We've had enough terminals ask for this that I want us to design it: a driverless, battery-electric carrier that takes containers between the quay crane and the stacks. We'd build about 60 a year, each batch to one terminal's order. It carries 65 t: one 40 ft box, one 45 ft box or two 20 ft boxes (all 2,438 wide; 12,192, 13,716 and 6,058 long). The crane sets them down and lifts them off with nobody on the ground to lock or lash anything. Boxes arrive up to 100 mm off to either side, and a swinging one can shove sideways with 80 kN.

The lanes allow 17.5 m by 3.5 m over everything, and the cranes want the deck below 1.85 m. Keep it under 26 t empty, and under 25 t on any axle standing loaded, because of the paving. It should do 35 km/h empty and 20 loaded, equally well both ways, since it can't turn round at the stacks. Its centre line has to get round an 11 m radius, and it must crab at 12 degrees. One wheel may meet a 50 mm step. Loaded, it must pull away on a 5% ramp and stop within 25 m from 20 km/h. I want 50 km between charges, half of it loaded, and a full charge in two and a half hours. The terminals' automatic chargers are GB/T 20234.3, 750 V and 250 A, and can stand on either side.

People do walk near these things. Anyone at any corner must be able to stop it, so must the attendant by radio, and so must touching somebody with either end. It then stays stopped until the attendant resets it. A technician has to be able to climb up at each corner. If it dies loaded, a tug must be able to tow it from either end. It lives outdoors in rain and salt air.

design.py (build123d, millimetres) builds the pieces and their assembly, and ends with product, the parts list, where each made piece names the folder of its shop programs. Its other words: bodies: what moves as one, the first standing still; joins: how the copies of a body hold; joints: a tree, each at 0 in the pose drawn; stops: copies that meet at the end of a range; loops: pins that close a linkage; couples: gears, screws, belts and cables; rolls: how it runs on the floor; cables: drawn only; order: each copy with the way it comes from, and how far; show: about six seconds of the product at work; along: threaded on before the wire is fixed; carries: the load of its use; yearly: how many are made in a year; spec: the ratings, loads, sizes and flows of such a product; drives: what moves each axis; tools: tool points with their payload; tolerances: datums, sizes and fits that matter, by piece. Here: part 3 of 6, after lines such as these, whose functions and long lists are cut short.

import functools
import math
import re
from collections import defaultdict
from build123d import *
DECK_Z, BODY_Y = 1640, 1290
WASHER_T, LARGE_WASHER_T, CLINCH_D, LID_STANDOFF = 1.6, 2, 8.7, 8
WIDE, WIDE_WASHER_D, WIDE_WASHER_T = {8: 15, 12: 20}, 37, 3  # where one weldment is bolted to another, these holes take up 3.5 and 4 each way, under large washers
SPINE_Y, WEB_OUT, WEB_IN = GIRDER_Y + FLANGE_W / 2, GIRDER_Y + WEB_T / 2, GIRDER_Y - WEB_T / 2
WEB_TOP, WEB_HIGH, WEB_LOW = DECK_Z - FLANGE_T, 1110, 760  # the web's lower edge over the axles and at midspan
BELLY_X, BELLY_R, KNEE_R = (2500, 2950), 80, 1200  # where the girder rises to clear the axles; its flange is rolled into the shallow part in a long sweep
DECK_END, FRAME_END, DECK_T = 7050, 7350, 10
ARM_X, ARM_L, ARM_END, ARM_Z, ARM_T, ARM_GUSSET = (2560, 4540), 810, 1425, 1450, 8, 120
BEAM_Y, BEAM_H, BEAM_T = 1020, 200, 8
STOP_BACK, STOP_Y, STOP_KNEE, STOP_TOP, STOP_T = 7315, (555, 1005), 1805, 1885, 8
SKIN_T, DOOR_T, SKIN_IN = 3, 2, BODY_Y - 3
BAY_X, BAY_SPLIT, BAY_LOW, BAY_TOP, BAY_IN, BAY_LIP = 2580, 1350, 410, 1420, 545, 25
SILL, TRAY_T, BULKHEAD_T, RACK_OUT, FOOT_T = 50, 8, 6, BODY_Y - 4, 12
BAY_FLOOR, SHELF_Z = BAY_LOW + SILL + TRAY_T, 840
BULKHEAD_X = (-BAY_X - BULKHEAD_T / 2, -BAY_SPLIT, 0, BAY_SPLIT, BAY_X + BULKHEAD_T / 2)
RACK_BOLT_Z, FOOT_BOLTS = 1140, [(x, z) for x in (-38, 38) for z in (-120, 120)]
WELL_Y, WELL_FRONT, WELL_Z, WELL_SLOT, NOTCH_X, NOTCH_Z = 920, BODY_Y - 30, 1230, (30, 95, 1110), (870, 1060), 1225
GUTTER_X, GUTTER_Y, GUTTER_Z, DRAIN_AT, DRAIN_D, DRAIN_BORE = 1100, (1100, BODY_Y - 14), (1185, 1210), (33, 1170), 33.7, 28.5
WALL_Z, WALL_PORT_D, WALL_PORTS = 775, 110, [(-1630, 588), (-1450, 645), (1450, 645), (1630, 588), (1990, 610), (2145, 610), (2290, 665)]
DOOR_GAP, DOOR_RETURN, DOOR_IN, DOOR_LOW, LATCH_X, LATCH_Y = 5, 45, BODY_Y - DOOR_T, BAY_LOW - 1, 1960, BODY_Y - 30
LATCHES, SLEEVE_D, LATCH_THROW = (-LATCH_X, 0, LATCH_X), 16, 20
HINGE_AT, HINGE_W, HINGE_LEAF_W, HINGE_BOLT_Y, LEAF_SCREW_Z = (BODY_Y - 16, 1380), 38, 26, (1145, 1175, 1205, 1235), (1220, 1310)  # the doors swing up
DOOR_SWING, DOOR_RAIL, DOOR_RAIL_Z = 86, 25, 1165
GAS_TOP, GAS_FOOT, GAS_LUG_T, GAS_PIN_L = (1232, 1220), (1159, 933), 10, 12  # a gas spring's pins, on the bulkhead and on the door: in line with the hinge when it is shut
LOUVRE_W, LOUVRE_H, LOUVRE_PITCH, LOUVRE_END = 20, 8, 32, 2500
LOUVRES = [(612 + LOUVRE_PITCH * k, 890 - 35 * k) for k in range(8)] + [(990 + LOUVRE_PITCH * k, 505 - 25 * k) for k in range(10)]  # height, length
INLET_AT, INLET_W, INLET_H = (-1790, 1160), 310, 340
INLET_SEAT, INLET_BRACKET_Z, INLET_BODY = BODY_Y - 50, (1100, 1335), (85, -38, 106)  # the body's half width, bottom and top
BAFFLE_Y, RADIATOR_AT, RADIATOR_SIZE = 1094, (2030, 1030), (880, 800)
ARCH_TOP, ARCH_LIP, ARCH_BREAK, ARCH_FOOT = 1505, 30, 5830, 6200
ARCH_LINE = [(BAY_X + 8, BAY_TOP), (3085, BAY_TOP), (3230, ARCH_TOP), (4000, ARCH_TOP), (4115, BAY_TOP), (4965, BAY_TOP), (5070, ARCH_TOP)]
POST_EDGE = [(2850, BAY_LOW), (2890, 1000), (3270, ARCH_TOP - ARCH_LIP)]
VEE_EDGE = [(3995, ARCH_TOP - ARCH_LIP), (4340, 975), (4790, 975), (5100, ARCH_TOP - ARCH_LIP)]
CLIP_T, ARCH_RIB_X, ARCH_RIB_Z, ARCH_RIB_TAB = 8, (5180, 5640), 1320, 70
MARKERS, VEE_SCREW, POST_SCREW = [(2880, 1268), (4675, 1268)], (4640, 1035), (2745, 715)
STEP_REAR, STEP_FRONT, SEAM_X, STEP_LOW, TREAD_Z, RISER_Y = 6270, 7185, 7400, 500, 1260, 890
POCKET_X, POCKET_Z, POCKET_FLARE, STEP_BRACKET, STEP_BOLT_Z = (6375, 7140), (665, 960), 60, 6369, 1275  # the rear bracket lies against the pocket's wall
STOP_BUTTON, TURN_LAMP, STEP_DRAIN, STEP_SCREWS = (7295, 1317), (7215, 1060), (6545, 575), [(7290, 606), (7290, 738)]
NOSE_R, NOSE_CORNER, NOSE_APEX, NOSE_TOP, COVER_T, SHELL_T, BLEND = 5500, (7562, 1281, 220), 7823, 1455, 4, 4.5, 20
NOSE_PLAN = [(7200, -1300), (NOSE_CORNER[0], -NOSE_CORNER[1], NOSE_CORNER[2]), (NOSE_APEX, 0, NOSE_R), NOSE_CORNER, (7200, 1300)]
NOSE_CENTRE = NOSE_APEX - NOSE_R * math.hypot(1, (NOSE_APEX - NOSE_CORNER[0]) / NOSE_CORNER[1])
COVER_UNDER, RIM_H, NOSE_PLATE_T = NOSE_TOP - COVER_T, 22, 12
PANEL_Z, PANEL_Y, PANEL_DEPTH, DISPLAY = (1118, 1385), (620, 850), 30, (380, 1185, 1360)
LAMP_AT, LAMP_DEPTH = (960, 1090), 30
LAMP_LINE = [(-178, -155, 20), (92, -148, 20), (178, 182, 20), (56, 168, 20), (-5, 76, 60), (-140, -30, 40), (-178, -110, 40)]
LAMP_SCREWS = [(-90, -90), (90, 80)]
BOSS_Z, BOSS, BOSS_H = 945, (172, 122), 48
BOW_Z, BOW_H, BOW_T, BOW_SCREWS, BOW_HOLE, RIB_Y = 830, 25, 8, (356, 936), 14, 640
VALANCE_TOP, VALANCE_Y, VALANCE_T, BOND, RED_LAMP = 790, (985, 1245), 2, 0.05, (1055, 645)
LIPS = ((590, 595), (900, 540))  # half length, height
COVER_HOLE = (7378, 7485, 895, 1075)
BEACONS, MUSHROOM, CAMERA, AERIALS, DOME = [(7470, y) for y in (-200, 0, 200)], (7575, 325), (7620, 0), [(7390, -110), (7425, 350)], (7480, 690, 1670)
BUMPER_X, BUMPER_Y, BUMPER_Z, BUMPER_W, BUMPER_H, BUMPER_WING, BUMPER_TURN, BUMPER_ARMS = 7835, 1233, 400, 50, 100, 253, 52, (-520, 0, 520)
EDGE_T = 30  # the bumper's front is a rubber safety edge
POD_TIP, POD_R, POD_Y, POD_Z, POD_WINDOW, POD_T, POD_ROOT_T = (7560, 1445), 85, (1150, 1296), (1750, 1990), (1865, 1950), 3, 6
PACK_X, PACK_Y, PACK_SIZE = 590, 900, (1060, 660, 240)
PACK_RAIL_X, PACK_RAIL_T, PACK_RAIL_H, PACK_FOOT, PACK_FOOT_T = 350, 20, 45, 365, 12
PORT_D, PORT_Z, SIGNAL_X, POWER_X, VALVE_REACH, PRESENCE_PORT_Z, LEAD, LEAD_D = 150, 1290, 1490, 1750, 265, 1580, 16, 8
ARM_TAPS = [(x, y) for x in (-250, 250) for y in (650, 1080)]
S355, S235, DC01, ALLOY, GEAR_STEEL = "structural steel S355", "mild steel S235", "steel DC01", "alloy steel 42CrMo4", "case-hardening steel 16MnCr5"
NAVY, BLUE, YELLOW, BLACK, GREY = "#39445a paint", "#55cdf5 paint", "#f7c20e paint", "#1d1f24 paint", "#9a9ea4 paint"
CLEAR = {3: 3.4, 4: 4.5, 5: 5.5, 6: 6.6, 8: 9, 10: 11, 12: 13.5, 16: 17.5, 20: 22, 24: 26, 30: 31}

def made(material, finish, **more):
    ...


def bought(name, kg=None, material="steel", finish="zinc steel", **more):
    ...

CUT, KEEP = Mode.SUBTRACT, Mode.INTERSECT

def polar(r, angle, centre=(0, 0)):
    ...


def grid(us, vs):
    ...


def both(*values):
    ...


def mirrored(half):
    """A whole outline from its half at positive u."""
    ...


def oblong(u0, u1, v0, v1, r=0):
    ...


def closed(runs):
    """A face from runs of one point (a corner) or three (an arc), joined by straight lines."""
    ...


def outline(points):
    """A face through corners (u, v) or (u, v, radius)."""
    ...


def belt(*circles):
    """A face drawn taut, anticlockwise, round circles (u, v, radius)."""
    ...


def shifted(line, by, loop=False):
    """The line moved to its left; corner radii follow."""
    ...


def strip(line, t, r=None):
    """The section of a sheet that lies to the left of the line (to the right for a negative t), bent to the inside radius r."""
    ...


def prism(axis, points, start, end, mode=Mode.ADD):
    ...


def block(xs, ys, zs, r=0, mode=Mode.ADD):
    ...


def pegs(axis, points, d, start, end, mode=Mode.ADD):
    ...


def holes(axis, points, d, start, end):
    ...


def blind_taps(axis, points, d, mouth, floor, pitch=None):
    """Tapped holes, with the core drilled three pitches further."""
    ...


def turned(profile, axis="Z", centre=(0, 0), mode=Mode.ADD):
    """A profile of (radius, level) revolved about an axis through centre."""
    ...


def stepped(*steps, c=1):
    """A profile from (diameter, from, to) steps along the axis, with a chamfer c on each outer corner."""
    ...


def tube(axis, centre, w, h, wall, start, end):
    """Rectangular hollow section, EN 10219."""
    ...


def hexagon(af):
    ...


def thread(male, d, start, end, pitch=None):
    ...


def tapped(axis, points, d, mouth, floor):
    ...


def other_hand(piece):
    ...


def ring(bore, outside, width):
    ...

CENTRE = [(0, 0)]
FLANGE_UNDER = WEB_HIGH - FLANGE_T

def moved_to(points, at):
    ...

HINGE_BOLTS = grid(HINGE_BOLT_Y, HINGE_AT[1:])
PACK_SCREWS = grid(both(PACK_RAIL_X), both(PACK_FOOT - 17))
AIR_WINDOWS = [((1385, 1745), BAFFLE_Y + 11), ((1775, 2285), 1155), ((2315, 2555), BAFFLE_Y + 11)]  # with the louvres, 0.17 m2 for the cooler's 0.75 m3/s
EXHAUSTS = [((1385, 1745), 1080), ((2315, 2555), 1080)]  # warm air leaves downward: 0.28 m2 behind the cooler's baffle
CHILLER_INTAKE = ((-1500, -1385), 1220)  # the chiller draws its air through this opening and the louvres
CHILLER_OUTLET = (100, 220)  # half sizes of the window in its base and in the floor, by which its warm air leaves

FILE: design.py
@made(S235, BLUE)
def make_bay_floor():  # the doors shut against its edge
    with BuildPart() as floor:
        block(both(BAY_X + BULKHEAD_T), (BAY_IN, DOOR_IN), (BAY_FLOOR - TRAY_T, BAY_FLOOR))
        holes("Z", FLOOR_TAPS, 8, BAY_FLOOR - TRAY_T, BAY_FLOOR)
        for xs, y in AIR_WINDOWS:
            block(xs, (y, LATCH_Y - SILL / 2 - 7), (BAY_LOW, BAY_FLOOR), 12, CUT)
        for xs, y in (*EXHAUSTS, CHILLER_INTAKE):
            block(xs, (BAY_IN + SILL + 15, y), (BAY_LOW, BAY_FLOOR), 12, CUT)
        block(*((middle - half, middle + half) for middle, half in zip(CHILLER_AT, CHILLER_OUTLET)), (BAY_LOW, BAY_FLOOR), 12, CUT)  # in the other bay the 24 V battery's carrier covers it
        holes("Z", [DRAIN_AT], DRAIN_D + 0.3, BAY_LOW, BAY_FLOOR)
    return floor.part


@made(S235, BLUE)
def make_pack_shelf():
    with BuildPart() as shelf:
        prism("X", strip([(-335, SHELF_Z - 55), (-335, SHELF_Z), (335, SHELF_Z), (335, SHELF_Z - 55)], -TRAY_T), BULKHEAD_T / 2, BAY_SPLIT - BULKHEAD_T / 2)
        holes("Z", moved_to([DRAIN_AT], (0, -PACK_Y)), DRAIN_D + 0.3, SHELF_Z - TRAY_T, SHELF_Z)
    return shelf.part


@made(S235, BLUE)
def make_bay_wall():  # shuts the bay against the wheels' spray; its lip reaches over the girder's lower flange
    half, lip, low, skid = BAY_X + BULKHEAD_T, BELLY_X[0] - 30, BAY_FLOOR - TRAY_T, BAY_FLOOR + PACK_RAIL_H
    with BuildPart() as wall:
        prism("X", strip([(BAY_IN, low), (BAY_IN, WALL_Z), (WEB_OUT + 15, WALL_Z)], SKIN_T), *both(lip))
        block(both(half), (BAY_IN - SKIN_T, BAY_IN), (low, WALL_Z - 12))
        for s in (1, -1):  # where the girder rises
            block((s * (lip + 5), s * half), (BAY_IN - SKIN_T, BAY_IN), (low, 850))
        holes("Y", WALL_PORTS, WALL_PORT_D, BAY_IN - SKIN_T, BAY_IN)
        for x in both(PACK_X - PACK_RAIL_X, PACK_X + PACK_RAIL_X):  # the lower rails' hooks and the tips of the packs' skids pass through
            for reach, levels in ((PACK_RAIL_T / 2 + 1, (low, skid + PACK_FOOT_T + 26)), (28, (skid - 2, skid + PACK_FOOT_T + 2))):
                block((x - reach, x + reach), (BAY_IN - SKIN_T, BAY_IN), levels, mode=CUT)
    return wall.part


@made(S235, BLUE)
def make_pack_rail():  # a fork lift sets the pack on two of these and pushes its inner feet under their hooks
    back, front, hook = -PACK_FOOT - 1, PACK_FOOT + 8, PACK_RAIL_H + PACK_FOOT_T + 0.5
    with BuildPart() as rail:
        prism("X", [(back - 22, 0), (front, 0), (front, PACK_RAIL_H - 6), (front - 6, PACK_RAIL_H), (back, PACK_RAIL_H), (back, hook), (back + 18, hook), (back + 26, hook + 5),
                    (back + 26, hook + 16), (back - 22, hook + 16, 10)], *both(PACK_RAIL_T / 2))
        blind_taps("Z", [(0, PACK_SCREWS[-1][1])], 12, PACK_RAIL_H, PACK_RAIL_H - 22)
    return rail.part


@made(S235, BLUE)
def make_cooler_baffle():  # parts the air in front of the core from the air behind it
    half, (x, _), (near, far) = RADIATOR_SIZE[0] / 2 + 2, RADIATOR_AT, (BAY_SPLIT + BULKHEAD_T / 2, BAY_X)
    with BuildPart() as baffle:
        block((near, far), (BAFFLE_Y, BAFFLE_Y + SKIN_T), (BAY_FLOOR, BAY_TOP - SKIN_T))
        block((x - half, x + half), (BAFFLE_Y, BAFFLE_Y + SKIN_T), (BAY_FLOOR, BAY_FLOOR + RADIATOR_SIZE[1] + 3), mode=CUT)
        holes("Y", [p for wall in BULKHEAD_X for p in moved_to(FOOT_BOLTS, (wall, RACK_BOLT_Z)) if near < p[0] < far], WIDE_WASHER_D + 8, BAFFLE_Y, BAFFLE_Y + SKIN_T)  # for the rack's bolts
    return baffle.part


INLET_SCREWS = grid(both(INLET_W / 2 - 20), (-40, 130))


@made(S235, BLUE)
def make_inlet_bracket():  # carries the charging inlet and its cables from bulkhead to bulkhead, so that the door is free of both
    (low, high), (half, bottom, top) = INLET_BRACKET_Z, INLET_BODY
    with BuildPart() as bracket:
        prism("X", strip([(INLET_SEAT, low), (INLET_SEAT, high), (INLET_SEAT - 70, high)], BULKHEAD_T), -BAY_X, -BAY_SPLIT - BULKHEAD_T / 2)
        prism("Y", moved_to(oblong(*both(half + 2), bottom - 2, top + 2), INLET_AT), INLET_SEAT - BULKHEAD_T, INLET_SEAT, CUT)
        holes("Y", moved_to(INLET_SCREWS, INLET_AT), 6, INLET_SEAT - BULKHEAD_T, INLET_SEAT)
    return bracket.part


DOOR_TOP = BAY_TOP - BAY_LIP - 4
WELL_SLOPE = math.atan2(DOOR_TOP - NOTCH_Z, NOTCH_X[1] - NOTCH_X[0])  # the well's ends follow the notch in the door
WELL_END_L = (BAY_TOP - SKIN_T - WELL_Z - SKIN_T * math.cos(WELL_SLOPE)) / math.sin(WELL_SLOPE)
WELL_X = round(NOTCH_X[0] + WELL_END_L * math.cos(WELL_SLOPE))


@made(S235, BLUE)
def make_bay_top():
    lip = BODY_Y + 0.5 + SKIN_T
    with BuildPart() as top:
        prism("X", strip([(WEB_OUT + 4, BAY_TOP), (lip, BAY_TOP), (lip, BAY_TOP - BAY_LIP)], -SKIN_T), *both(BAY_X + BULKHEAD_T))
        block(both(WELL_X), (WELL_Y, lip), (WELL_Z, BAY_TOP), mode=CUT)
    return top.part


@made(S235, BLUE)
def make_well_pan():
    foot, top = NOTCH_X[0] + 15, BAY_TOP - SKIN_T
    with BuildPart() as pan:
        prism("X", strip([(WELL_Y, top), (WELL_Y, WELL_Z), (WELL_FRONT, WELL_Z)], -SKIN_T), *both(WELL_X + 20))
        prism("Y", mirrored([(foot, NOTCH_Z - 5), (foot, WELL_Z + 8), (WELL_X + 20, top - 5), (WELL_X + 20, top)]), WELL_Y - SKIN_T, WELL_FRONT, KEEP)
        block(WELL_SLOT[:2], (WELL_SLOT[2], BODY_Y), (0, BAY_TOP), mode=CUT)  # drain slot
    return pan.part


@made(S235, BLUE)
def make_well_end():  # drawn with x up its slope; its flange laps under the bay's top, and the corners at its foot clear the pan's bend
    half, crest = (WELL_FRONT - WELL_Y) / 2, (WELL_END_L, SKIN_T)
    with BuildPart() as end:
        prism("Y", strip([(0, SKIN_T), crest, polar(22, -math.degrees(WELL_SLOPE), crest)], -SKIN_T), *both(half))
        for s in (1, -1):
            prism("Z", [(0, s * (half - 4)), (6, s * half), (0, s * half)], 0, SKIN_T, CUT)
    return end.part


GUTTER_LINE = [(GUTTER_Y[0], WELL_Z - SKIN_T), (GUTTER_Y[0], GUTTER_Z[0]), (GUTTER_Y[1], GUTTER_Z[0]), (GUTTER_Y[1], GUTTER_Z[1])]


@made(S235, BLUE)
def make_well_gutter():  # catches all that passes the well's slot and the gap behind the door's notch
    with BuildPart() as gutter:
        prism("X", strip(GUTTER_LINE, SKIN_T), *both(GUTTER_X))
        holes("Z", [DRAIN_AT], DRAIN_BORE, *GUTTER_Z)
    return gutter.part


@made(S235, BLUE)
def make_gutter_end():
    with BuildPart() as end:
        prism("X", GUTTER_LINE, *both(SKIN_T / 2))
    return end.part


@made(S235, BLUE)
def make_drain_pipe():  # takes the gutter's water past the packs and out under the bay
    return ring(DRAIN_BORE, DRAIN_D, GUTTER_Z[0] - BAY_LOW)


@bought("self-adhesive lip seal 14 x 13, EPDM, 5 N a metre", 0.17, "rubber EPDM", "black rubber")
def make_gutter_seal():  # its lip presses on the door, and turns the water that runs down it into the gutter
    y, z, tip = GUTTER_Y[1], GUTTER_Z[1], DOOR_IN + 0.5
    with BuildPart() as seal:
        prism("X", [(y, z - 14), (y + 3, z - 14), (y + 3, z - 1), (tip, z + 7), (tip, z + 10), (y, z)], *both(GUTTER_X))
    return seal.part


HINGE_X = [(wall + s * (BULKHEAD_T + HINGE_W) / 2, s) for wall in BULKHEAD_X for s in (-1, 1) if wall and abs(wall + s * HINGE_W) < BAY_X]  # and the way that each stands off its bulkhead

def door(x0, x1):
    """It hangs on two hinges under the bay's lip; the deep returns at its sides carry it when it is open, and its bottom flange the latch."""
    prism("X", strip([(DOOR_IN, DOOR_TOP), (DOOR_IN, DOOR_LOW), (LATCH_Y - 18, DOOR_LOW)], DOOR_T, 1.6), x0 + 8, x1 - 8)
    prism("Z", strip([(x0, BODY_Y - DOOR_RETURN), (x0, BODY_Y), (x1, BODY_Y), (x1, BODY_Y - DOOR_RETURN)], -DOOR_T, 2), BAY_FLOOR + 24, HINGE_AT[1] - 55)
    block((x0, x1), (DOOR_IN, BODY_Y), (BAY_LOW + 6, BAY_FLOOR + 20))
    block((x0, x1), (DOOR_IN, BODY_Y), (HINGE_AT[1] - 51, DOOR_TOP))
    holes("Z", [(x, LATCH_Y) for x in LATCHES if x0 < x < x1], 11, DOOR_LOW - DOOR_T, DOOR_LOW)
    holes("Y", [(x, BAY_LOW + 44) for x in LATCHES if x0 < x < x1], 11, DOOR_IN, BODY_Y)
    holes("Y", grid([x for x, _ in HINGE_X if x0 < x < x1], LEAF_SCREW_Z), CLEAR[6], DOOR_IN, BODY_Y)


@made(DC01, BLUE)
def make_centre_door():
    with BuildPart() as panel:
        door(*both(BAY_SPLIT - DOOR_GAP))
        prism("Y", mirrored([(NOTCH_X[0], NOTCH_Z), (NOTCH_X[1], DOOR_TOP)]), DOOR_IN, BODY_Y, CUT)
    return panel.part


@made(S235, BLUE)
def make_door_rail():  # stiffens the long door's top edge
    with BuildPart() as rail:
        tube("X", (DOOR_IN - DOOR_RAIL / 2, DOOR_RAIL_Z), DOOR_RAIL, DOOR_RAIL, 2, *both(BAY_SPLIT - DOOR_GAP - 5))
    return rail.part


def louvre(length, sunk):
    with BuildPart() as hood:
        with BuildSketch(Plane.YZ):
            add(outline([(-sunk, -LOUVRE_W / 2), (LOUVRE_H - sunk, -LOUVRE_W / 2), (-sunk, LOUVRE_W / 2)]))
        extrude(amount=length / 2, both=True)
        prism("Z", mirrored([(length / 2, -sunk), (length / 2 - LOUVRE_H, LOUVRE_H - sunk)]), *both(LOUVRE_W), KEEP)
    return hood.part


def louvred_door(s):
    door(*sorted((s * (BAY_SPLIT + DOOR_GAP), s * (BAY_X - 2))))
    for sunk, mode in ((0, Mode.ADD), (DOOR_T, CUT)):
        add([Pos(s * (LOUVRE_END - length / 2), BODY_Y, z) * louvre(length, sunk) for z, length in LOUVRES], mode=mode)


@made(DC01, BLUE)
def make_cooler_door():
    with BuildPart() as panel:
        louvred_door(1)
    return panel.part


@made(DC01, BLUE)
def make_inlet_door():
    with BuildPart() as panel:
        louvred_door(-1)
        prism("Y", moved_to(oblong(*both(INLET_W / 2 + 3), *both(INLET_H / 2 + 3)), INLET_AT), DOOR_IN, BODY_Y, CUT)
    return panel.part


HINGE = "spring counterbalance hinge with friction brake and earth braid, set to its door between 30 and 90 N m"


@bought(HINGE, 1.7, finish=BLACK)
def make_door_hinge():
    (y, z), half = HINGE_AT, HINGE_W / 2
    with BuildPart() as hinge:
        prism("X", oblong(HINGE_BOLT_Y[0] - 15, y - 20, z - 22, z + 22, 8), *both(half))
        prism("X", belt((y, z, 11), (y - 22, z + 11, 0), (y - 22, z - 11, 0)), *both(half))
        block(both(HINGE_LEAF_W / 2 + 0.1), (y - 14, y + 14), (z - 14, z + 14), mode=CUT)
        pegs("X", [HINGE_AT], 11.94, *both(half))
        holes("X", HINGE_BOLTS, CLEAR[8], *both(half))
    return hinge.part


@bought(HINGE, 0.45, finish=BLACK, threads=tapped("Y", grid([0], LEAF_SCREW_Z), 6, DOOR_IN, DOOR_IN - 12))
def make_hinge_leaf():
    (y, z), half = HINGE_AT, HINGE_LEAF_W / 2
    with BuildPart() as leaf:
        block(both(half), (DOOR_IN - 12, DOOR_IN), (LEAF_SCREW_Z[0] - 20, z))
        pegs("X", [HINGE_AT], 22, *both(half))
        holes("X", [HINGE_AT], 12, *both(half))
        holes("Y", grid([0], LEAF_SCREW_Z), 6, DOOR_IN - 12, DOOR_IN)
    return leaf.part


# Two gas springs hold a centre door open. It needs 232 N m there; they give 223 on an arm of 158, and its hinges 60 at their lowest setting.
GAS_SPRING = "gas spring with eyes 8/18, stroke 200, length 485, 700 N"
GAS_SPRING_EYES_L = 485  # length extended, between the eyes' middles
GAS_SPRING_EYES_STROKE = 200  # stroke
GAS_SPRING_EYES_ROD = 8  # rod diameter
GAS_SPRING_EYES_TUBE = 18  # tube diameter
GAS_SPRING_EYES_BODY = 242  # tube length
GAS_SPRING_EYES_PIN = 8.1  # hole in the eye
GAS_SPRING_EYES_EYE = 16  # eye's outer diameter
GAS_SPRING_EYES_T = 10  # eye's thickness
GAS_SPRING_EYES_END = 20  # eye's middle to its shoulder
GAS_SEAT = BAY_SPLIT - DOOR_GAP - DOOR_T - GAS_LUG_T  # the x of the faces that both its pins are screwed against


def gas_spring_eyes_helper(x, way):
    with BuildPart() as eye:  # a flat eye at x, its neck pointing along way
        Cylinder(GAS_SPRING_EYES_EYE / 2, GAS_SPRING_EYES_T)
        with Locations((way * (GAS_SPRING_EYES_END - 3) / 2, 0, 0)):
            Box(GAS_SPRING_EYES_END - 3, 0.8 * GAS_SPRING_EYES_EYE, GAS_SPRING_EYES_T)
        with Locations(Location((way * (GAS_SPRING_EYES_END - 1.5), 0, 0), (0, 90, 0))):
            Cylinder(0.45 * GAS_SPRING_EYES_EYE, 3)  # the round shoulder
        Cylinder(GAS_SPRING_EYES_PIN / 2, GAS_SPRING_EYES_T, mode=Mode.SUBTRACT)
    return eye.part.moved(Location((x, 0, 0)))


@bought(GAS_SPRING, 0.158, S235, "black paint")
def make_gas_spring_eyes_tube():
    with BuildPart() as tube:
        with Locations(Location((GAS_SPRING_EYES_END, 0, 0), (0, 90, 0))):
            Cylinder(GAS_SPRING_EYES_TUBE / 2, GAS_SPRING_EYES_BODY, align=(Align.CENTER, Align.CENTER, Align.MIN))
        fillet(tube.faces().sort_by(Axis.X)[0].edges(), 0.2 * GAS_SPRING_EYES_TUBE)
        fillet(tube.faces().sort_by(Axis.X)[-1].edges(), 0.1 * GAS_SPRING_EYES_TUBE)
        with Locations(Location((GAS_SPRING_EYES_END + GAS_SPRING_EYES_BODY - 0.6 * GAS_SPRING_EYES_TUBE, 0, 0), (0, 90, 0))):
            Torus(GAS_SPRING_EYES_TUBE / 2 + 0.6, 1.2, mode=Mode.SUBTRACT)  # the groove rolled in to hold the rod's guide
        with Locations(Location((GAS_SPRING_EYES_END + GAS_SPRING_EYES_BODY, 0, 0), (0, 90, 0))):
            Cylinder(GAS_SPRING_EYES_ROD / 2 + 0.1, GAS_SPRING_EYES_BODY - 6, align=(Align.CENTER, Align.CENTER, Align.MAX), mode=Mode.SUBTRACT)
        add(gas_spring_eyes_helper(0, 1))
    return tube.part


@bought(GAS_SPRING, 0.115, "steel C35", "chrome")
def make_gas_spring_eyes_rod():
    with BuildPart() as rod:
        with Locations(Location((GAS_SPRING_EYES_L - GAS_SPRING_EYES_END, 0, 0), (0, 90, 0))):
            Cylinder(GAS_SPRING_EYES_ROD / 2, GAS_SPRING_EYES_L - 2 * GAS_SPRING_EYES_END - 8 - GAS_SPRING_EYES_STROKE, align=(Align.CENTER, Align.CENTER, Align.MAX))  # its inner end stops short of the tube's end when pushed in
        add(gas_spring_eyes_helper(GAS_SPRING_EYES_L, -1))
    return rod.part


@bought("shoulder screw 8 x 12, M6, ISO 7379, 12.9", 0.012, "alloy steel 12.9", "blackened steel", threads=[thread(True, 6, (0, 0, 0), (0, 0, -11))])
def make_shoulder_screw():
    with BuildPart() as screw:
        turned(stepped((6, -11, 0), (7.98, 0, GAS_PIN_L), (13, GAS_PIN_L, GAS_PIN_L + 5.5), c=0))
        prism("Z", hexagon(4), GAS_PIN_L + 2.2, GAS_PIN_L + 5.5, CUT)
    return screw.part


@made(S235, BLUE)
def make_gas_spring_boss():  # on the bulkhead
    return ring(6, 16, BAY_SPLIT - BULKHEAD_T / 2 - GAS_SEAT)


@made(S235, BLUE)
def make_gas_spring_lug():  # on the door's return
    root, z = DOOR_IN - 3, GAS_FOOT[1]
    with BuildPart() as lug:
        prism("X", belt((*GAS_FOOT, 13), (root, z - 70, 0), (root, z + 30, 0)), *both(GAS_LUG_T / 2))
        holes("X", [GAS_FOOT], 6, *both(GAS_LUG_T))
    return lug.part


LATCH = "weld-on plunger latch, sprung 10 mm pin, locked by a key"
LATCH_L = 46


@bought(LATCH, 0.17, finish=BLUE)
def make_latch_housing():
    with BuildPart() as housing:
        turned(stepped((24, 4, LATCH_L)))
        block(both(30), both(13), (0, 5), 4)  # weld plate
        turned(stepped((9.8, 0, 8), (16, 8, 13 + LATCH_THROW), (9.8, 13 + LATCH_THROW, LATCH_L), c=0), mode=CUT)
    return housing.part


@bought(LATCH, 0.09, "stainless steel 304", BLUE)
def make_latch_pin():
    with BuildPart() as pin:
        turned(stepped((9.7, -LATCH_THROW, 8), (15.8, 8, 13), (9.7, 13, LATCH_L), (20, LATCH_L, LATCH_L + 24)))
    return pin.part


# ---------------------------------------------------------------- wheel arches
ARCH_SCREWS = [(ARM_X[1] + x, y) for x, y in ARM_TAPS] + [(ARM_X[0] + x, y) for x, y in ARM_TAPS if x > 0]
RAMP_Y, RAMP_TAB = RISER_Y + 45, 170
LEDGE_Y = (WEB_OUT + RISER_Y) / 2
LEDGE_SCREWS = grid([ARCH_FOOT - 22], (LEDGE_Y - 150, LEDGE_Y + 150))
RAMP_SCREWS = grid((ARCH_BREAK - 130, ARCH_BREAK - 50), (RAMP_Y + 60, SKIN_IN - 60))
RAMP_LINE = [(ARCH_BREAK - RAMP_TAB, ARCH_TOP - SKIN_T), (ARCH_BREAK + 4, ARCH_TOP - SKIN_T), (ARCH_FOOT, TREAD_Z - 2)]


@made(S235, BLUE)
def make_arch_top():
    with BuildPart() as top:
        prism("Y", strip([*ARCH_LINE, (5985, ARCH_TOP), (6130, BAY_TOP), (ARCH_FOOT + 2, BAY_TOP)], -SKIN_T), WEB_OUT + 4, BODY_Y)
        block((ARCH_BREAK, STEP_REAR), (RISER_Y, BODY_Y), (0, DECK_Z), mode=CUT)
        holes("Z", ARCH_SCREWS + LEDGE_SCREWS, WIDE[8], 0, ARCH_TOP)
        holes("Z", RAMP_SCREWS, CLEAR[6], 0, ARCH_TOP)
    return top.part


@made(S235, BLUE)
def make_left_arch_top():
    return other_hand(make_arch_top())


@made(S235, BLUE)
def make_arch_side():
    upper = strip([*ARCH_LINE, (ARCH_BREAK, ARCH_TOP)], -SKIN_T)[len(ARCH_LINE) + 1:]
    with BuildPart() as side:
        prism("Y", [(ARCH_LINE[0][0], BAY_LOW), *POST_EDGE, *VEE_EDGE, (ARCH_BREAK - 8, ARCH_TOP - ARCH_LIP), (ARCH_FOOT - 17, TREAD_Z - 24), (ARCH_FOOT, TREAD_Z), *upper], SKIN_IN, BODY_Y)
        holes("Y", [POST_SCREW], WIDE[8], SKIN_IN, BODY_Y)
        holes("Y", [VEE_SCREW, *MARKERS], CLEAR[8], SKIN_IN, BODY_Y)
        holes("Y", beside(MARKERS), LEAD_D, SKIN_IN, BODY_Y)
    return side.part


@made(S235, BLUE)
def make_post_return():
    with BuildPart() as edge:
        prism("Y", strip([*POST_EDGE[:2], (POST_EDGE[2][0] - 8, POST_EDGE[2][1] - 10)], SKIN_T), *both(15))
    return edge.part


@made(S235, BLUE)
def make_vee_return():
    with BuildPart() as edge:
        prism("Y", strip(VEE_EDGE, SKIN_T), *both(15))
    return edge.part


@made(S235, BLUE)
def make_arch_stay():
    z = VEE_SCREW[1]
    with BuildPart() as stay:
        prism("X", strip([(SKIN_IN, z - 30), (SKIN_IN, z + 45), (960, BAY_TOP - SKIN_T), (890, BAY_TOP - SKIN_T)], CLIP_T), *both(20))
        holes("Y", [(0, z)], 8, SKIN_IN - CLIP_T, SKIN_IN)
    return stay.part


@made(S235, BLUE)
def make_arch_rib():  # two carry the arch over the outer wheel from the girder's web, and a person on it
    root, tip, top = WEB_OUT + FOOT_T, SKIN_IN - 60, ARCH_TOP - SKIN_T
    with BuildPart() as rib:
        prism("X", [(root, ARCH_RIB_Z - 90), (700, top - 100), (930, top - 37), (tip, top - 22), (tip, top), (root, top)], *both(BULKHEAD_T / 2))
        prism("Z", strip([(-BULKHEAD_T / 2, tip), (-BULKHEAD_T / 2, SKIN_IN), (ARCH_RIB_TAB, SKIN_IN)], -BULKHEAD_T, 9), top - 22, top)  # a tab behind the arch's lip
    return rib.part


@made(S235, BLUE)
def make_arch_ledge():  # on the steps, under the arch's end
    with BuildPart() as ledge:
        block((ARCH_FOOT - 40, ARCH_FOOT + 45), both(190), (BAY_TOP - SKIN_T - CLIP_T, BAY_TOP - SKIN_T), 8)
        holes("Z", moved_to(LEDGE_SCREWS, (0, -LEDGE_Y)), 8, 0, BAY_TOP)
    return ledge.part


@made(S235, BLUE)
def make_arch_clip():
    face = BAY_X + BULKHEAD_T
    with BuildPart() as clip:
        prism("Z", strip([(POST_SCREW[0] + 30, SKIN_IN), (face, SKIN_IN), (face, SKIN_IN - 70)], CLIP_T), *both(30))
        holes("Y", [(POST_SCREW[0], 0)], 8, SKIN_IN - CLIP_T, SKIN_IN)
    return clip.part


@made(S235, BLUE)
def make_arch_ramp():
    half = (SKIN_IN - 0.5 - RAMP_Y) / 2
    with BuildPart() as ramp:
        prism("Y", strip(RAMP_LINE, -SKIN_T), *both(half))
        for side in both(1):  # room for the rib's tab, on either side of the vehicle
            block((ARCH_RIB_X[1], ARCH_RIB_X[1] + ARCH_RIB_TAB + 5), (side * (half - 10), side * half), (BAY_TOP, ARCH_TOP), mode=CUT)
        holes("Z", [(x, y - (RAMP_Y + SKIN_IN) / 2) for x, y in RAMP_SCREWS], CLINCH_D, 0, ARCH_TOP)
    return ramp.part


@made(S235, "zinc steel")
def make_arch_spacer():  # sawn to the gap that is measured under its arm
    return ring(10, 30, ARM_Z - BAY_TOP)


def lamp_back():
    """A tapped hole, and beside it the lead's outlet, which keeps the unit from turning."""
    holes("Z", CENTRE, 8, 0, 12)
    pegs("Z", [(LEAD, 0)], LEAD_D - 0.4, -3, 0)


def beside(points):
    return moved_to(points, (LEAD, 0))


def lens_lamp(length, height):
    with BuildPart() as lamp:
        prism("Z", oblong(*both(length / 2), *both(height / 2), height / 2 - 2), 0, 20)
        fillet(lamp.edges().group_by(Axis.Z)[-1], 9)
        lamp_back()
    return lamp.part


LAMP_THREAD = tapped("Z", CENTRE, 8, 0, 12)


@bought("LED side marker lamp, amber, 24 V 1 W", 0.09, "PC", "#e8551e plastic", threads=LAMP_THREAD)
def make_marker_lamp():
    return lens_lamp(105, 58)


@bought("LED direction lamp, amber, 24 V 4 W", 0.15, "PC", "#f26a1b plastic", threads=LAMP_THREAD)
def make_turn_lamp():
    return lens_lamp(190, 52)


# ---------------------------------------------------------------- steps
STEP_X = (ARCH_FOOT + 5, STEP_FRONT)
STOP_BUTTON_SCREWS = grid(both(42), both(42))
TREAD_STUDS = [*grid(both(50), both(45)), *grid(both(340), [0])]
POCKET_MIDDLE, TREAD_Y = sum(POCKET_X) / 2, (RISER_Y + BODY_Y) / 2


@made(S235, BLUE)
def make_step_side():
    with BuildPart() as side:
        prism("Y", [(STEP_REAR, STEP_LOW), (SEAM_X, STEP_LOW), (SEAM_X, COVER_UNDER), (STEP_FRONT, COVER_UNDER), (STEP_FRONT, TREAD_Z), (STEP_X[0], TREAD_Z), (STEP_X[0], TREAD_Z - 22), (STEP_REAR, 1165)], SKIN_IN, BODY_Y)
        prism("Y", oblong(POCKET_X[0] - POCKET_FLARE, POCKET_X[1] + POCKET_FLARE, *POCKET_Z), SKIN_IN, BODY_Y, CUT)
        holes("Y", [STOP_BUTTON], 60, SKIN_IN, BODY_Y)
        holes("Y", moved_to(STOP_BUTTON_SCREWS, STOP_BUTTON), CLINCH_D, SKIN_IN, BODY_Y)
        holes("Y", [TURN_LAMP], CLEAR[8], SKIN_IN, BODY_Y)
        holes("Y", beside([TURN_LAMP]), LEAD_D, SKIN_IN, BODY_Y)
        holes("Y", [STEP_DRAIN], 24, SKIN_IN, BODY_Y)
        holes("Y", STEP_SCREWS, WIDE[8], SKIN_IN, BODY_Y)
    return side.part


@made(S235, BLUE)
def make_step_top():
    half = (STEP_X[1] - STEP_X[0]) / 2
    with BuildPart() as top:
        prism("X", strip([(SKIN_IN, TREAD_Z), (RISER_Y, TREAD_Z), (RISER_Y, BAY_TOP), (WEB_OUT + 4, BAY_TOP)], SKIN_T), *both(half))
        holes("Z", moved_to(TREAD_STUDS, (0, TREAD_Y)), CLINCH_D, 0, TREAD_Z)
    return top.part


POCKET_WALL = [(POCKET_X[0] - POCKET_FLARE, SKIN_IN), (POCKET_X[0], SKIN_IN - POCKET_FLARE), (POCKET_X[0], RISER_Y - SKIN_T)]
POCKET_PLAN = mirrored(strip([(POCKET_MIDDLE - x, y) for x, y in POCKET_WALL], SKIN_T)[:3])


@made(S235, BLUE)
def make_step_pocket():
    with BuildPart() as pocket:
        prism("X", strip([(SKIN_IN, POCKET_Z[0]), (RISER_Y, POCKET_Z[0]), (RISER_Y, POCKET_Z[1])], SKIN_T), *both(POCKET_PLAN[0][0]))
        prism("Z", POCKET_PLAN, 0, DECK_Z, KEEP)
        holes("Z", moved_to(TREAD_STUDS, (0, TREAD_Y - 25)), CLINCH_D, 0, POCKET_Z[0])
    return pocket.part


@made(S235, BLUE)
def make_pocket_roof():
    with BuildPart() as roof:
        prism("Z", POCKET_PLAN, POCKET_Z[1], POCKET_Z[1] + SKIN_T)
    return roof.part


@made(S235, BLUE)
def make_pocket_wall():
    (x0, y0), bend, end = POCKET_WALL
    with BuildPart() as wall:
        prism("Z", strip([(x0, y0), bend, end], -SKIN_T), *both((POCKET_Z[1] - POCKET_Z[0]) / 2 + SKIN_T))
    return wall.part


@made(S235, BLUE)
def make_pocket_tie():  # hangs the pocket's front wall on the front bracket
    with BuildPart() as tie:
        prism("Y", oblong(POCKET_X[1] + SKIN_T, STEP_FRONT, POCKET_Z[0], POCKET_Z[1] + 140), *both(BULKHEAD_T / 2))
    return tie.part


def tread_plate(length, width):
    with BuildPart() as tread:
        block(both(length / 2), both(width / 2), (0, 3), 6)
        holes("Z", TREAD_STUDS, CLEAR[6], 0, 3)
    return tread.part


@made("aluminium 5052-H32", "#4a5670 paint")
def make_upper_tread():
    return tread_plate(870, 365)


@made("aluminium 5052-H32", BLACK)
def make_lower_tread():
    return tread_plate(750, 320)


@made(S235, BLUE)
def make_step_front_bracket():
    with BuildPart() as bracket:
        prism("X", [(SKIN_IN, POCKET_Z[1] + 15), (SKIN_IN, COVER_UNDER - 4), (WEB_OUT + FOOT_T, COVER_UNDER - 4), (WEB_OUT + FOOT_T, WEB_HIGH + 20), (SPINE_Y + 10, WEB_HIGH + 20), (RISER_Y - 30, POCKET_Z[1] + 15)], *both(BULKHEAD_T / 2))
    return bracket.part


@made(S235, BLUE)
def make_step_rear_bracket():
    under, inside = TREAD_Z - SKIN_T, RISER_Y - SKIN_T
    with BuildPart() as bracket:
        prism("X", [(1030, STEP_LOW), (1030, under), (inside, under), (inside, BAY_TOP - 11), (inside - 8, BAY_TOP - SKIN_T), (WEB_OUT + FOOT_T, BAY_TOP - SKIN_T),
                    (WEB_OUT + FOOT_T, WEB_HIGH + 20), (SPINE_Y + 10, WEB_HIGH + 20), (inside - 60, POCKET_Z[1]), (inside - 60, STEP_LOW)], *both(BULKHEAD_T / 2))
    return bracket.part


@made(S235, BLUE)
def make_splash_plate():
    with BuildPart() as plate:
        prism("Z", strip([(STEP_REAR, SKIN_IN), (STEP_REAR, SKIN_IN - 25), (STEP_BRACKET - 6, 1055), (STEP_BRACKET - 6, 1010)], SKIN_T), *both((1165 - STEP_LOW) / 2))
    return plate.part


@made(S235, BLUE)
def make_step_clip():
    with BuildPart() as clip:
        prism("Z", strip([(FRAME_END, SKIN_IN - 80), (FRAME_END, SKIN_IN), (STEP_SCREWS[0][0] - 30, SKIN_IN)], CLIP_T), *both(100))
        holes("Y", grid([STEP_SCREWS[0][0]], both((STEP_SCREWS[1][1] - STEP_SCREWS[0][1]) / 2)), 8, SKIN_IN - CLIP_T, SKIN_IN)
    return clip.part


BUTTON = "emergency stop, 70 mm red mushroom, twist to release, two NC contacts 24 V 3 A, IP67"


@bought(BUTTON, 0.25, "PA6-GF30", "black plastic")
def make_stop_bezel():
    with BuildPart() as bezel:
        block(both(56), both(56), (0, 6), 12)
        turned(stepped((56, -55, 0), (30, 0, 16), c=0))
        holes("Z", STOP_BUTTON_SCREWS, CLEAR[6], 0, 6)
    return bezel.part


@bought(BUTTON, 0.05, "PA6", "#d8283c plastic")
def make_stop_mushroom():
    with BuildPart() as mushroom:
        turned([(0, 16), (37, 16), (37, 32, 12), (0, 38)])
    return mushroom.part


# ---------------------------------------------------------------- nose
def on_nose(y, z, out=0):
    """A place on the nose's main curve: z points outward, y up."""
    return Pos(NOSE_CENTRE, 0, z) * Rot(0, 0, math.degrees(math.asin(y / NOSE_R))) * Pos(NOSE_R + out, 0, 0) * Rot(0, 90, 0) * Rot(0, 0, 90)


def on_corner(angle, z, out=0, side=1):
    """The same on a rounded corner, where it faces that many degrees from straight ahead."""
    r = NOSE_CORNER[2]
    return Pos(*shifted([p[:2] for p in NOSE_PLAN], r)[2 + side][:2], z) * Rot(0, 0, side * angle) * Pos(r + out, 0, 0) * Rot(0, 90, 0) * Rot(0, 0, 90)


def nose_holes(places, d):
    with Locations(*places):
        Cylinder(d / 2, 40, mode=CUT)


def round_nose(profile, half_angle, mode=Mode.ADD):
    """A profile of (how far out, height) swept along the nose's main curve."""
    with BuildSketch(Plane(Pos(NOSE_CENTRE, 0, 0) * Rot(0, 0, -half_angle) * Pos(NOSE_R, 0, 0) * Rot(90, 0, 0))) as section:
        add(outline(profile))
    revolve(section.sketch, Axis((NOSE_CENTRE, 0, 0), (0, 0, 1)), 2 * half_angle, mode=mode)


def nose_band(profile, wall, half_angle):
    with BuildPart() as band:
        round_nose(shifted(profile, -wall, True), half_angle)
    return band.part


def creases(part):
    """The sharp edges on the nose's front."""
    normals = defaultdict(list)
    for face in part.faces():
        for edge in face.edges():
            normals[edge].append(face.normal_at(edge @ 0.5))
    return [edge for edge, pair in normals.items() if pair[0].get_angle(pair[-1]) > 2 and STEP_LOW < (edge @ 0.5).Z < NOSE_TOP and (edge @ 0.5).X > SEAM_X]


def nose_form(wall):
    """The nose as a solid, less a wall all over."""
    low, high = PANEL_Z
    hollow, crest = BLEND + wall, BLEND + SHELL_T - wall
    with BuildPart() as display:
        add(nose_band([(-PANEL_DEPTH, low, BLEND + 2), (20, low - 80), (20, high + 50), (-PANEL_DEPTH, high, BLEND + 2)], wall, 14))
        slant = math.degrees(math.atan2(PANEL_Y[1] - PANEL_Y[0], high - low))
        for s in (1, -1):
            bevel = on_nose(s * sum(PANEL_Y) / 2, (low + high) / 2, -PANEL_DEPTH) * Rot(0, 0, -s * slant) * Rot(0, -s * 30, 0)
            split(bisect_by=Plane(bevel).offset(-wall), keep=Keep.TOP)
        fillet([edge for edge in creases(display.part) if math.hypot((edge @ 0.5).X - NOSE_CENTRE, (edge @ 0.5).Y) < NOSE_R + 15], hollow)
    with BuildPart() as lamp:
        for level in (-LAMP_DEPTH - wall, 10):
            with BuildSketch(Plane.XY.offset(level)):
                add(outline(shifted([(u, v, r + 45 * (k == 4)) for k, (u, v, r) in enumerate(LAMP_LINE)], -BLEND / 2 - (level + LAMP_DEPTH) - wall * math.sqrt(2), True)))
        loft(ruled=True)
        fillet(lamp.edges().group_by(Axis.Z)[0], hollow)
    with BuildPart() as boss:
        for level in (-45, BOSS_H - wall):
            with BuildSketch(Plane.XY.offset(level)):
                Ellipse(*(r + BOSS_H - level - wall * math.sqrt(2) for r in BOSS))
        loft(ruled=True)
        fillet(boss.edges().sort_by(Axis.Z)[-1], crest)
    with BuildPart() as form:
        prism("Z", shifted(NOSE_PLAN, wall), STEP_LOW - 100, NOSE_TOP + 100)
        add([display.part, nose_band([(-14, 918, BLEND), (10, 894), (10, 1040), (-14, 965, BLEND)], wall, 9)], mode=CUT)
        recess = on_nose(*LAMP_AT) * lamp.part
        add([recess, recess.mirror(Plane.XZ)], mode=CUT)
        fillet(creases(form.part), crest)
        add(on_nose(0, BOSS_Z) * boss.part)
        fillet(creases(form.part), hollow)
    return form.part


LAMP_PLACES = [on_nose(*LAMP_AT, -LAMP_DEPTH), on_nose(-LAMP_AT[0], LAMP_AT[1], -LAMP_DEPTH)]
RED_PLACES = [on_nose(y, RED_LAMP[1]) for y in both(RED_LAMP[0])]
CORNER_PLACES = [on_corner(52, 1062), on_corner(52, 1062, side=-1)]
DISPLAY_PORT = on_nose(0, sum(DISPLAY[1:]) / 2, -PANEL_DEPTH)


@made("ASA", "#55cdf5 plastic")
def make_nose_shell():
    with BuildPart() as shell:
        add(nose_form(0))
        add(nose_form(SHELL_T), mode=CUT)
        block((SEAM_X + 3, 8000), both(1400), (STEP_LOW, COVER_UNDER - 1), mode=KEEP)
        nose_holes([on_nose(y, BOW_Z) for y in both(*BOW_SCREWS)], BOW_HOLE)  # wide, for the shell to grow by 3 in the sun
        nose_holes([place * Pos(s * u, v, 0) for place, s in zip(LAMP_PLACES, (1, -1)) for u, v in LAMP_SCREWS] + RED_PLACES, CLEAR[8])
        nose_holes([DISPLAY_PORT, *(place * Pos(0, -60, 0) for place in LAMP_PLACES)], 20)  # cable ways
        nose_holes(CORNER_PLACES, CLEAR[8])
        nose_holes([place * Pos(LEAD, 0, 0) for place in CORNER_PLACES + RED_PLACES], LEAD_D)
    return shell.part


def nose_strip(inner, t, half, low, high, mode=Mode.ADD):
    """A plate rolled to the nose's main curve, from inner outward, to y = half on each side."""
    round_nose(oblong(inner, inner + t, low, high), math.degrees(math.asin(half / NOSE_R)), mode)


def slant_cut(places, heights, top):
    """Takes away what lies beyond an edge that stands square to a curved plate; the edge passes the places at those heights."""
    sections = [Plane(place) * Plane.ZY * outline(oblong(-15, 15, *sorted((z, top)))) for place, z in zip(places, heights)]
    loft(sections, ruled=True, mode=CUT)


@made("acrylic", "#202022 plastic")
def make_display_panel():
    low, high = PANEL_Z[0] + 10, PANEL_Z[1] - 10
    with BuildPart() as panel:
        nose_strip(BOND - PANEL_DEPTH, 3, PANEL_Y[1] - 36, low, high)
        for s in (1, -1):
            slant = math.degrees(math.atan2(PANEL_Y[1] - PANEL_Y[0], PANEL_Z[1] - PANEL_Z[0]))
            split(bisect_by=Plane(on_nose(s * (sum(PANEL_Y) / 2 - 12), sum(PANEL_Z) / 2, -PANEL_DEPTH) * Rot(0, 0, -s * slant) * Rot(0, -s * 90, 0)), keep=Keep.TOP)
        nose_strip(-PANEL_DEPTH - 5, 15, DISPLAY[0] + 1, DISPLAY[1] - 1, DISPLAY[2] + 1, CUT)
        holes("X", [(0, BOSS_Z - 120)], 666, SEAM_X, NOSE_APEX)  # clears the boss
    return panel.part


@bought("flexible LED matrix sign 760 x 180, 24 V 40 W, CAN", 0.9, "PC", "#4b4d48 plastic")
def make_display():
    with BuildPart() as sign:
        nose_strip(BOND - PANEL_DEPTH, 5, *DISPLAY)
    return sign.part


def headlamp(s):
    with BuildPart() as lamp:
        prism("Z", [(s * u, v, r) for u, v, r in LAMP_LINE], BOND, 24)
        chamfer(lamp.edges().group_by(Axis.Z)[-1], 7)
        for u, v, d in ((-5, -70, 95), (85, 70, 60)):  # projector lenses
            turned([(0, 24), (d / 2, 24), (d / 2 - 6, 29), (0, 32)], centre=(s * u - s * 12, v))
        holes("Z", [(s * u, v) for u, v in LAMP_SCREWS], 8, 0, 15)
    return lamp.part


@bought("LED headlamp cluster, right, 24 V 45 W", 1.6, "PC", "#4a4d55 plastic", threads=tapped("Z", LAMP_SCREWS, 8, 0, 15))
def make_headlamp():
    return headlamp(1)


@bought("LED headlamp cluster, left, 24 V 45 W", 1.6, "PC", "#4a4d55 plastic", threads=tapped("Z", [(-u, v) for u, v in LAMP_SCREWS], 8, 0, 15))
def make_left_headlamp():
    return headlamp(-1)


@made("ASA", "#2b2d33 plastic")
def make_valance():  # of the shell's material, so that both grow alike
    turn = [12 + 5.25 * k for k in range(9)]
    run = [0, 60, 115, *(133 + NOSE_CORNER[2] * math.radians(a - 11.5) for a in turn)]  # along the plate from where the edge starts to fall
    with BuildPart() as valance:
        prism("Z", [*shifted(NOSE_PLAN, -BOND), *reversed(shifted(NOSE_PLAN, -BOND - VALANCE_T))], STEP_LOW, VALANCE_TOP)
        places = [*(on_nose(VALANCE_Y[0] + y - 2, 0) for y in (0, 59, 113)), *(on_corner(a, 0) for a in turn)]
        slant_cut(places, [VALANCE_TOP + 2 - 0.92 * s for s in run], VALANCE_TOP + 50)
        split(bisect_by=Plane(on_corner(turn[-1] - 1, 0) * Rot(0, -90, 0)), keep=Keep.TOP)
        split(bisect_by=Plane.XZ, keep=Keep.BOTTOM)
        mirror(about=Plane.XZ)
        prism("X", mirrored([(55, VALANCE_TOP - 24), (135, VALANCE_TOP + 4)]), SEAM_X, 8000, CUT)  # clears the boss
        nose_holes(RED_PLACES, CLEAR[8])
        nose_holes([place * Pos(LEAD, 0, 0) for place in RED_PLACES], LEAD_D)
    return valance.part


def valance_lip(half):
    inner = NOSE_R + BOND + VALANCE_T
    at = lambda out, y: (NOSE_CENTRE + math.sqrt((inner + out) ** 2 - y * y), y)
    with BuildPart() as lip:
        prism("Z", closed([[at(0, -half), at(0, 0), at(0, half)], [at(22, half - 25), at(42, 0), at(22, 25 - half)]]), -6, 0)
    return lip.part


@made("ASA", "#2b2d33 plastic")
def make_upper_lip():
    return valance_lip(LIPS[0][0])


@made("ASA", "#2b2d33 plastic")
def make_lower_lip():
    return valance_lip(LIPS[1][0])


@bought("LED tail lamp, red, 95 mm, 24 V 3 W", 0.16, "PC", "#d8283c plastic", threads=LAMP_THREAD)
def make_tail_lamp():
    with BuildPart() as lamp:
        turned([(0, 0), (47, 0), (47, 22, 12), (0, 28)])
        lamp_back()
    return lamp.part


@bought("fisheye camera, GMSL, 12 V 2 W, IP69K", 0.06, "aluminium A380", "black plastic", threads=LAMP_THREAD)
def make_corner_camera():
    with BuildPart() as camera:
        block(both(26), both(13), (0, 16), 6)
        turned([(0, 16), (10, 16), (7, 21), (0, 23)])
        lamp_back()
    return camera.part


NOSE_FACE = FRAME_END + NOSE_PLATE_T
TOW_Z, TOW_R, TOW_D, TOW_T, COUPLING_AT = 295, 55, 40, 25, (260, 420)
RIB_BOLT_Z, RIB_PORT, BUMPER_BOLTS = 1100, (7485, 1150), grid(both(50), [0])


@made(S355, BLACK)
def make_nose_plate():
    with BuildPart() as plate:
        prism("X", mirrored([(620, BUMPER_Z - 45), (760, STEP_LOW + 40), (SKIN_IN - 4, STEP_LOW + 40), (SKIN_IN - 4, 820), (800, 1000), (800, ARM_Z - 4)]), FRAME_END, NOSE_FACE)
        prism("X", oblong(-300, 300, 1180, 1380, 60), FRAME_END, NOSE_FACE, CUT)
        holes("X", [p for y in both(RIB_Y) for p in moved_to(FOOT_BOLTS, (y, RIB_BOLT_Z))] + [p for y in BUMPER_ARMS for p in moved_to(BUMPER_BOLTS, (y, BUMPER_Z))], 12, FRAME_END, NOSE_FACE)
        holes("X", moved_to(IO_SCREWS, IO_AT) + moved_to(IO_SCREWS, RECEIVER_AT), 8, FRAME_END, NOSE_FACE)
        holes("X", [COUPLING_AT], 22, FRAME_END, NOSE_FACE)
    return plate.part


@made(S355, NAVY)
def make_nose_stay():  # backs the bumper, and ends below it in a tow eye for a 9.5 t shackle: 60 kN bend it by 160 MPa
    eye = FRAME_END - TOW_R, TOW_Z
    with BuildPart() as stay:
        prism("Y", belt((*eye, TOW_R), (FRAME_END, FLANGE_UNDER, 0), (FRAME_END - 280, FLANGE_UNDER, 0)), *both(TOW_T / 2))
        holes("Y", [eye], TOW_D, *both(TOW_T))
    return stay.part


@bought("self-sealing air coupling head ISO 1728, M22 x 1.5", 0.25, "aluminium A380", "#a82444 paint", threads=[thread(True, 22, (0, 0, 0), (0, 0, -NOSE_PLATE_T), 1.5)])
def make_air_coupling():  # a tug's air releases the brakes of a dead vehicle
    with BuildPart() as head:
        turned(stepped((22, -NOSE_PLATE_T, 0), (26, 0, 50), c=0))
        prism("Z", hexagon(30), 0, 12)
        turned(stepped((54, -13, 9), (30, 9, 13), c=2), "Y", (0, 68))
    return head.part


@made(S235, BLUE)
def make_nose_rib():
    front, back = NOSE_CENTRE + math.sqrt((NOSE_R - SHELL_T - BOND - BOW_T) ** 2 - (RIB_Y + 3) ** 2), NOSE_FACE + FOOT_T
    low, high = BOW_Z - BOW_H / 2, COVER_UNDER
    with BuildPart() as rib:
        prism("Y", [(back, RIB_BOLT_Z - 140), (front - 70, low), (front, low), (front, low + BOW_H), (front - 70, low + BOW_H + 20), (front - 70, high - BOW_H - 10), (front, high - BOW_H), (front, high), (back + 60, high), (back, RIB_BOLT_Z + 140)], -3, 3)
        holes("Y", [RIB_PORT], 130, -3, 3)
    return rib.part


@made(S235, BLUE)
def make_nose_bow():
    with BuildPart() as bow:
        nose_strip(-SHELL_T - BOND - BOW_T, BOW_T, 1080, *both(BOW_H / 2))
        nose_holes([on_nose(y, 0) for y in both(*BOW_SCREWS)], 8)
    return bow.part


RIM_LINE = shifted(NOSE_PLAN, -2)
DOME_FEET = grid([DOME[0] - 45], both(30))
COVER_SCREWS, COVER_PORT, DOME_PORT = [*BEACONS, MUSHROOM, CAMERA, *AERIALS], (7290, 1160), (DOME[0] - 95, DOME[1] + LEAD)
COVER_PORT_D, DOME_PORT_D = 40, 12

@made(S235, BLUE)
def make_nose_cover():
    _, corner, apex, *_ = shifted(NOSE_PLAN, -12)
    wing = [(STEP_FRONT - 5, -BEAM_Y - 15), (STEP_FRONT - 5, shifted(NOSE_PLAN, -12)[0][1] - 1, 10), corner]
    half = [(FRAME_END + 3, -BEAM_Y - 15), *wing]
    with BuildPart() as cover:
        prism("Z", [*half, apex, *((p[0], -p[1], *p[2:]) for p in reversed(half))], COVER_UNDER, NOSE_TOP)
        for s in (1, -1):
            block(COVER_HOLE[:2], [s * y for y in COVER_HOLE[2:]], (0, NOSE_TOP), 8, CUT)
        holes("Z", COVER_SCREWS, CLEAR[8], 0, NOSE_TOP)
        holes("Z", beside(COVER_SCREWS), LEAD_D, 0, NOSE_TOP)
        holes("Z", [DOME_PORT], DOME_PORT_D, 0, NOSE_TOP)
        holes("Z", moved_to(DOME_FEET, (0, DOME[1])), CLINCH_D, 0, NOSE_TOP)
        holes("Z", grid(COVER_PORT[:1], both(COVER_PORT[1])), COVER_PORT_D, 0, NOSE_TOP)
    return cover.part


@made(S235, BLUE)
def make_nose_rim():
    with BuildPart() as rim:
        prism("Z", [*RIM_LINE, *reversed(shifted(RIM_LINE, -6))], COVER_UNDER - RIM_H, COVER_UNDER)
    return rim.part


def beacon():
    with BuildPart() as lamp:
        turned([(0, 0), (46, 0), (46, 18), (38, 22), (36, 86, 26), (0, 88)])
        lamp_back()
    return lamp.part


@bought("LED beacon, red, 24 V 6 W", 0.25, "PC", "#a82444 plastic", threads=LAMP_THREAD)
def make_red_beacon():
    return beacon()


@bought("LED beacon, amber, 24 V 6 W", 0.25, "PC", "#d8602c plastic", threads=LAMP_THREAD)
def make_amber_beacon():
    return beacon()


@bought("LED beacon, green, 24 V 6 W", 0.25, "PC", "#1fa070 plastic", threads=LAMP_THREAD)
def make_green_beacon():
    return beacon()


@bought("5G and V2X mushroom antenna with its modem built in, Ethernet, 24 V 8 W", 0.7, "ASA", "#6d7280 plastic", threads=LAMP_THREAD)
def make_mushroom_antenna():
    with BuildPart() as antenna:
        turned([(0, 0), (48, 0), (48, 10), (18, 14), (18, 42), (74, 48), (74, 62, 10), (40, 78, 50), (0, 80)])
        lamp_back()
    return antenna.part


@bought("stereo camera, GMSL, 12 V 4 W, IP69K", 0.35, "aluminium A380", "#23283a paint", threads=LAMP_THREAD)
def make_front_camera():
    with BuildPart() as camera:
        block(both(28), both(80), (0, 14), 8)
        for y in both(45):
            block(both(22), (y - 20, y + 20), (14, 50), 5)
            pegs("X", [(y, 33)], 24, 0, 36)
        lamp_back()
    return camera.part


@bought("whip aerial 330 mm for the radio stop", 0.12, "brass", "black plastic", threads=LAMP_THREAD)
def make_whip_aerial():
    with BuildPart() as aerial:
        turned([(0, 0), (22, 0), (22, 16), (9, 28), (8, 110), (4, 120), (4, 330), (0, 330)])
        lamp_back()
    return aerial.part


@made(S235, "#3b5f9e paint")
def make_dome_bracket():
    with BuildPart() as bracket:
        prism("Y", strip([(DOME[0] - 80, NOSE_TOP), (DOME[0], NOSE_TOP), (DOME[0], DOME[2] + 70)], 4), -80, 80)
        holes("Z", DOME_FEET, CLEAR[6], NOSE_TOP, NOSE_TOP + 4)
        holes("X", [(0, DOME[2])], CLEAR[8], DOME[0] - 4, DOME[0])
        holes("X", [(LEAD, DOME[2])], LEAD_D, DOME[0] - 4, DOME[0])
    return bracket.part


@bought("hemispherical near-field lidar, Ethernet, 24 V 13 W", 0.95, "aluminium A380", "#d9dde3 plastic", threads=LAMP_THREAD)
def make_nose_lidar():
    with BuildPart() as lidar:
        turned([(0, 0), (92, 0), (92, 30), (78, 36), (70, 105, 45), (0, 108)])
        lamp_back()
    return lidar.part


# ---------------------------------------------------------------- bumper
MITRE = math.tan(math.radians(BUMPER_TURN / 2))


@made(S235, "#353b4a paint")
def make_bumper_bar():
    half = BUMPER_W / 2
    with BuildPart() as bar:
        tube("Y", (0, 0), BUMPER_W, BUMPER_H, 4, *both(BUMPER_Y + half))
        prism("Z", [(-half, -BUMPER_Y + half * MITRE), (half, -BUMPER_Y - half * MITRE), (half, BUMPER_Y + half * MITRE), (-half, BUMPER_Y - half * MITRE)], *both(BUMPER_H), KEEP)
    return bar.part


@made(S235, "#353b4a paint")
def make_bumper_wing():
    half = BUMPER_W / 2
    with BuildPart() as wing:
        tube("Y", (0, 0), BUMPER_W, BUMPER_H, 4, -half, BUMPER_WING)
        prism("Z", [(-half, half * MITRE), (half, -half * MITRE), (half, BUMPER_WING), (-half, BUMPER_WING)], *both(BUMPER_H), KEEP)
    return wing.part


@made(S235, "#353b4a paint")
def make_bumper_cap():
    with BuildPart() as cap:
        prism("Y", oblong(*both(BUMPER_W / 2), *both(BUMPER_H / 2), 8), BUMPER_WING, BUMPER_WING + 4)
        holes("Y", [(0, -35)], 6, 0, 2 * BUMPER_WING)  # drain
    return cap.part


@bought("self-adhesive rubber safety edge 96 x 30, mitred to the bumper, with two NC contact chains and a 6 mm lead", 5.5, "rubber EPDM", "#353b4a rubber")
def make_safety_edge():  # it trips the stop at a touch; at speed the lidars' fields stop the vehicle first
    tip = polar(BUMPER_WING, 90 + BUMPER_TURN, (BUMPER_X, BUMPER_Y))
    line = [(tip[0], -tip[1]), (BUMPER_X, -BUMPER_Y), (BUMPER_X, BUMPER_Y), tip]
    with BuildPart() as edge:
        prism("Z", [*shifted(line, -BUMPER_W / 2 - EDGE_T), *reversed(shifted(line, -BUMPER_W / 2))], *both(BUMPER_H / 2 - 2))
        front = [p[:2] for p in shifted(line, -BUMPER_W / 2 - EDGE_T)]
        fillet([e for e in edge.edges() if abs(e.center().Z) > 1 and all(min(math.dist((v.X, v.Y), p) for p in front) < 1 for v in e.vertices())], 8)
    return edge.part


@made(S235, BLACK)
def make_bumper_arm():
    with BuildPart() as arm:
        tube("X", (0, 0), 50, 50, 4, NOSE_FACE + 10, BUMPER_X - BUMPER_W / 2)
    return arm.part


@made(S235, BLACK)
def make_bumper_foot():
    with BuildPart() as foot:
        prism("X", oblong(-75, 75, -40, 40, 8), NOSE_FACE, NOSE_FACE + 10)
        holes("X", [*BUMPER_BOLTS, (0, 0)], WIDE[12], NOSE_FACE, NOSE_FACE + 10)
    return foot.part


# ---------------------------------------------------------------- sensor pods
POD_ROOT = STOP_BACK + POD_ROOT_T
POD_AIM = math.degrees(math.atan2(POD_TIP[1] - sum(POD_Y) / 2, POD_TIP[0] - POD_ROOT))
POD_PORT = (POD_ROOT + 55, sum(POD_Y) / 2 + 50)


def pod_plan(inset=0):
    return belt((POD_ROOT, POD_Y[0], 0), (*POD_TIP, POD_R - inset), (POD_ROOT, POD_Y[1], 0))


def pod_walls():
    """The wall's outside: two flats that meet the round nose."""
    ends = [(POD_ROOT + POD_T * math.sin(math.radians(POD_AIM)), POD_Y[0]), (POD_ROOT, POD_Y[1] - POD_T)]
    aims = [math.degrees(math.atan2(POD_TIP[1] - y, POD_TIP[0] - x) + s * math.asin(POD_R / math.dist((x, y), POD_TIP))) for (x, y), s in zip(ends, (-1, 1))]
    return ends, [aims[0] - 90, POD_AIM, aims[1] + 90]
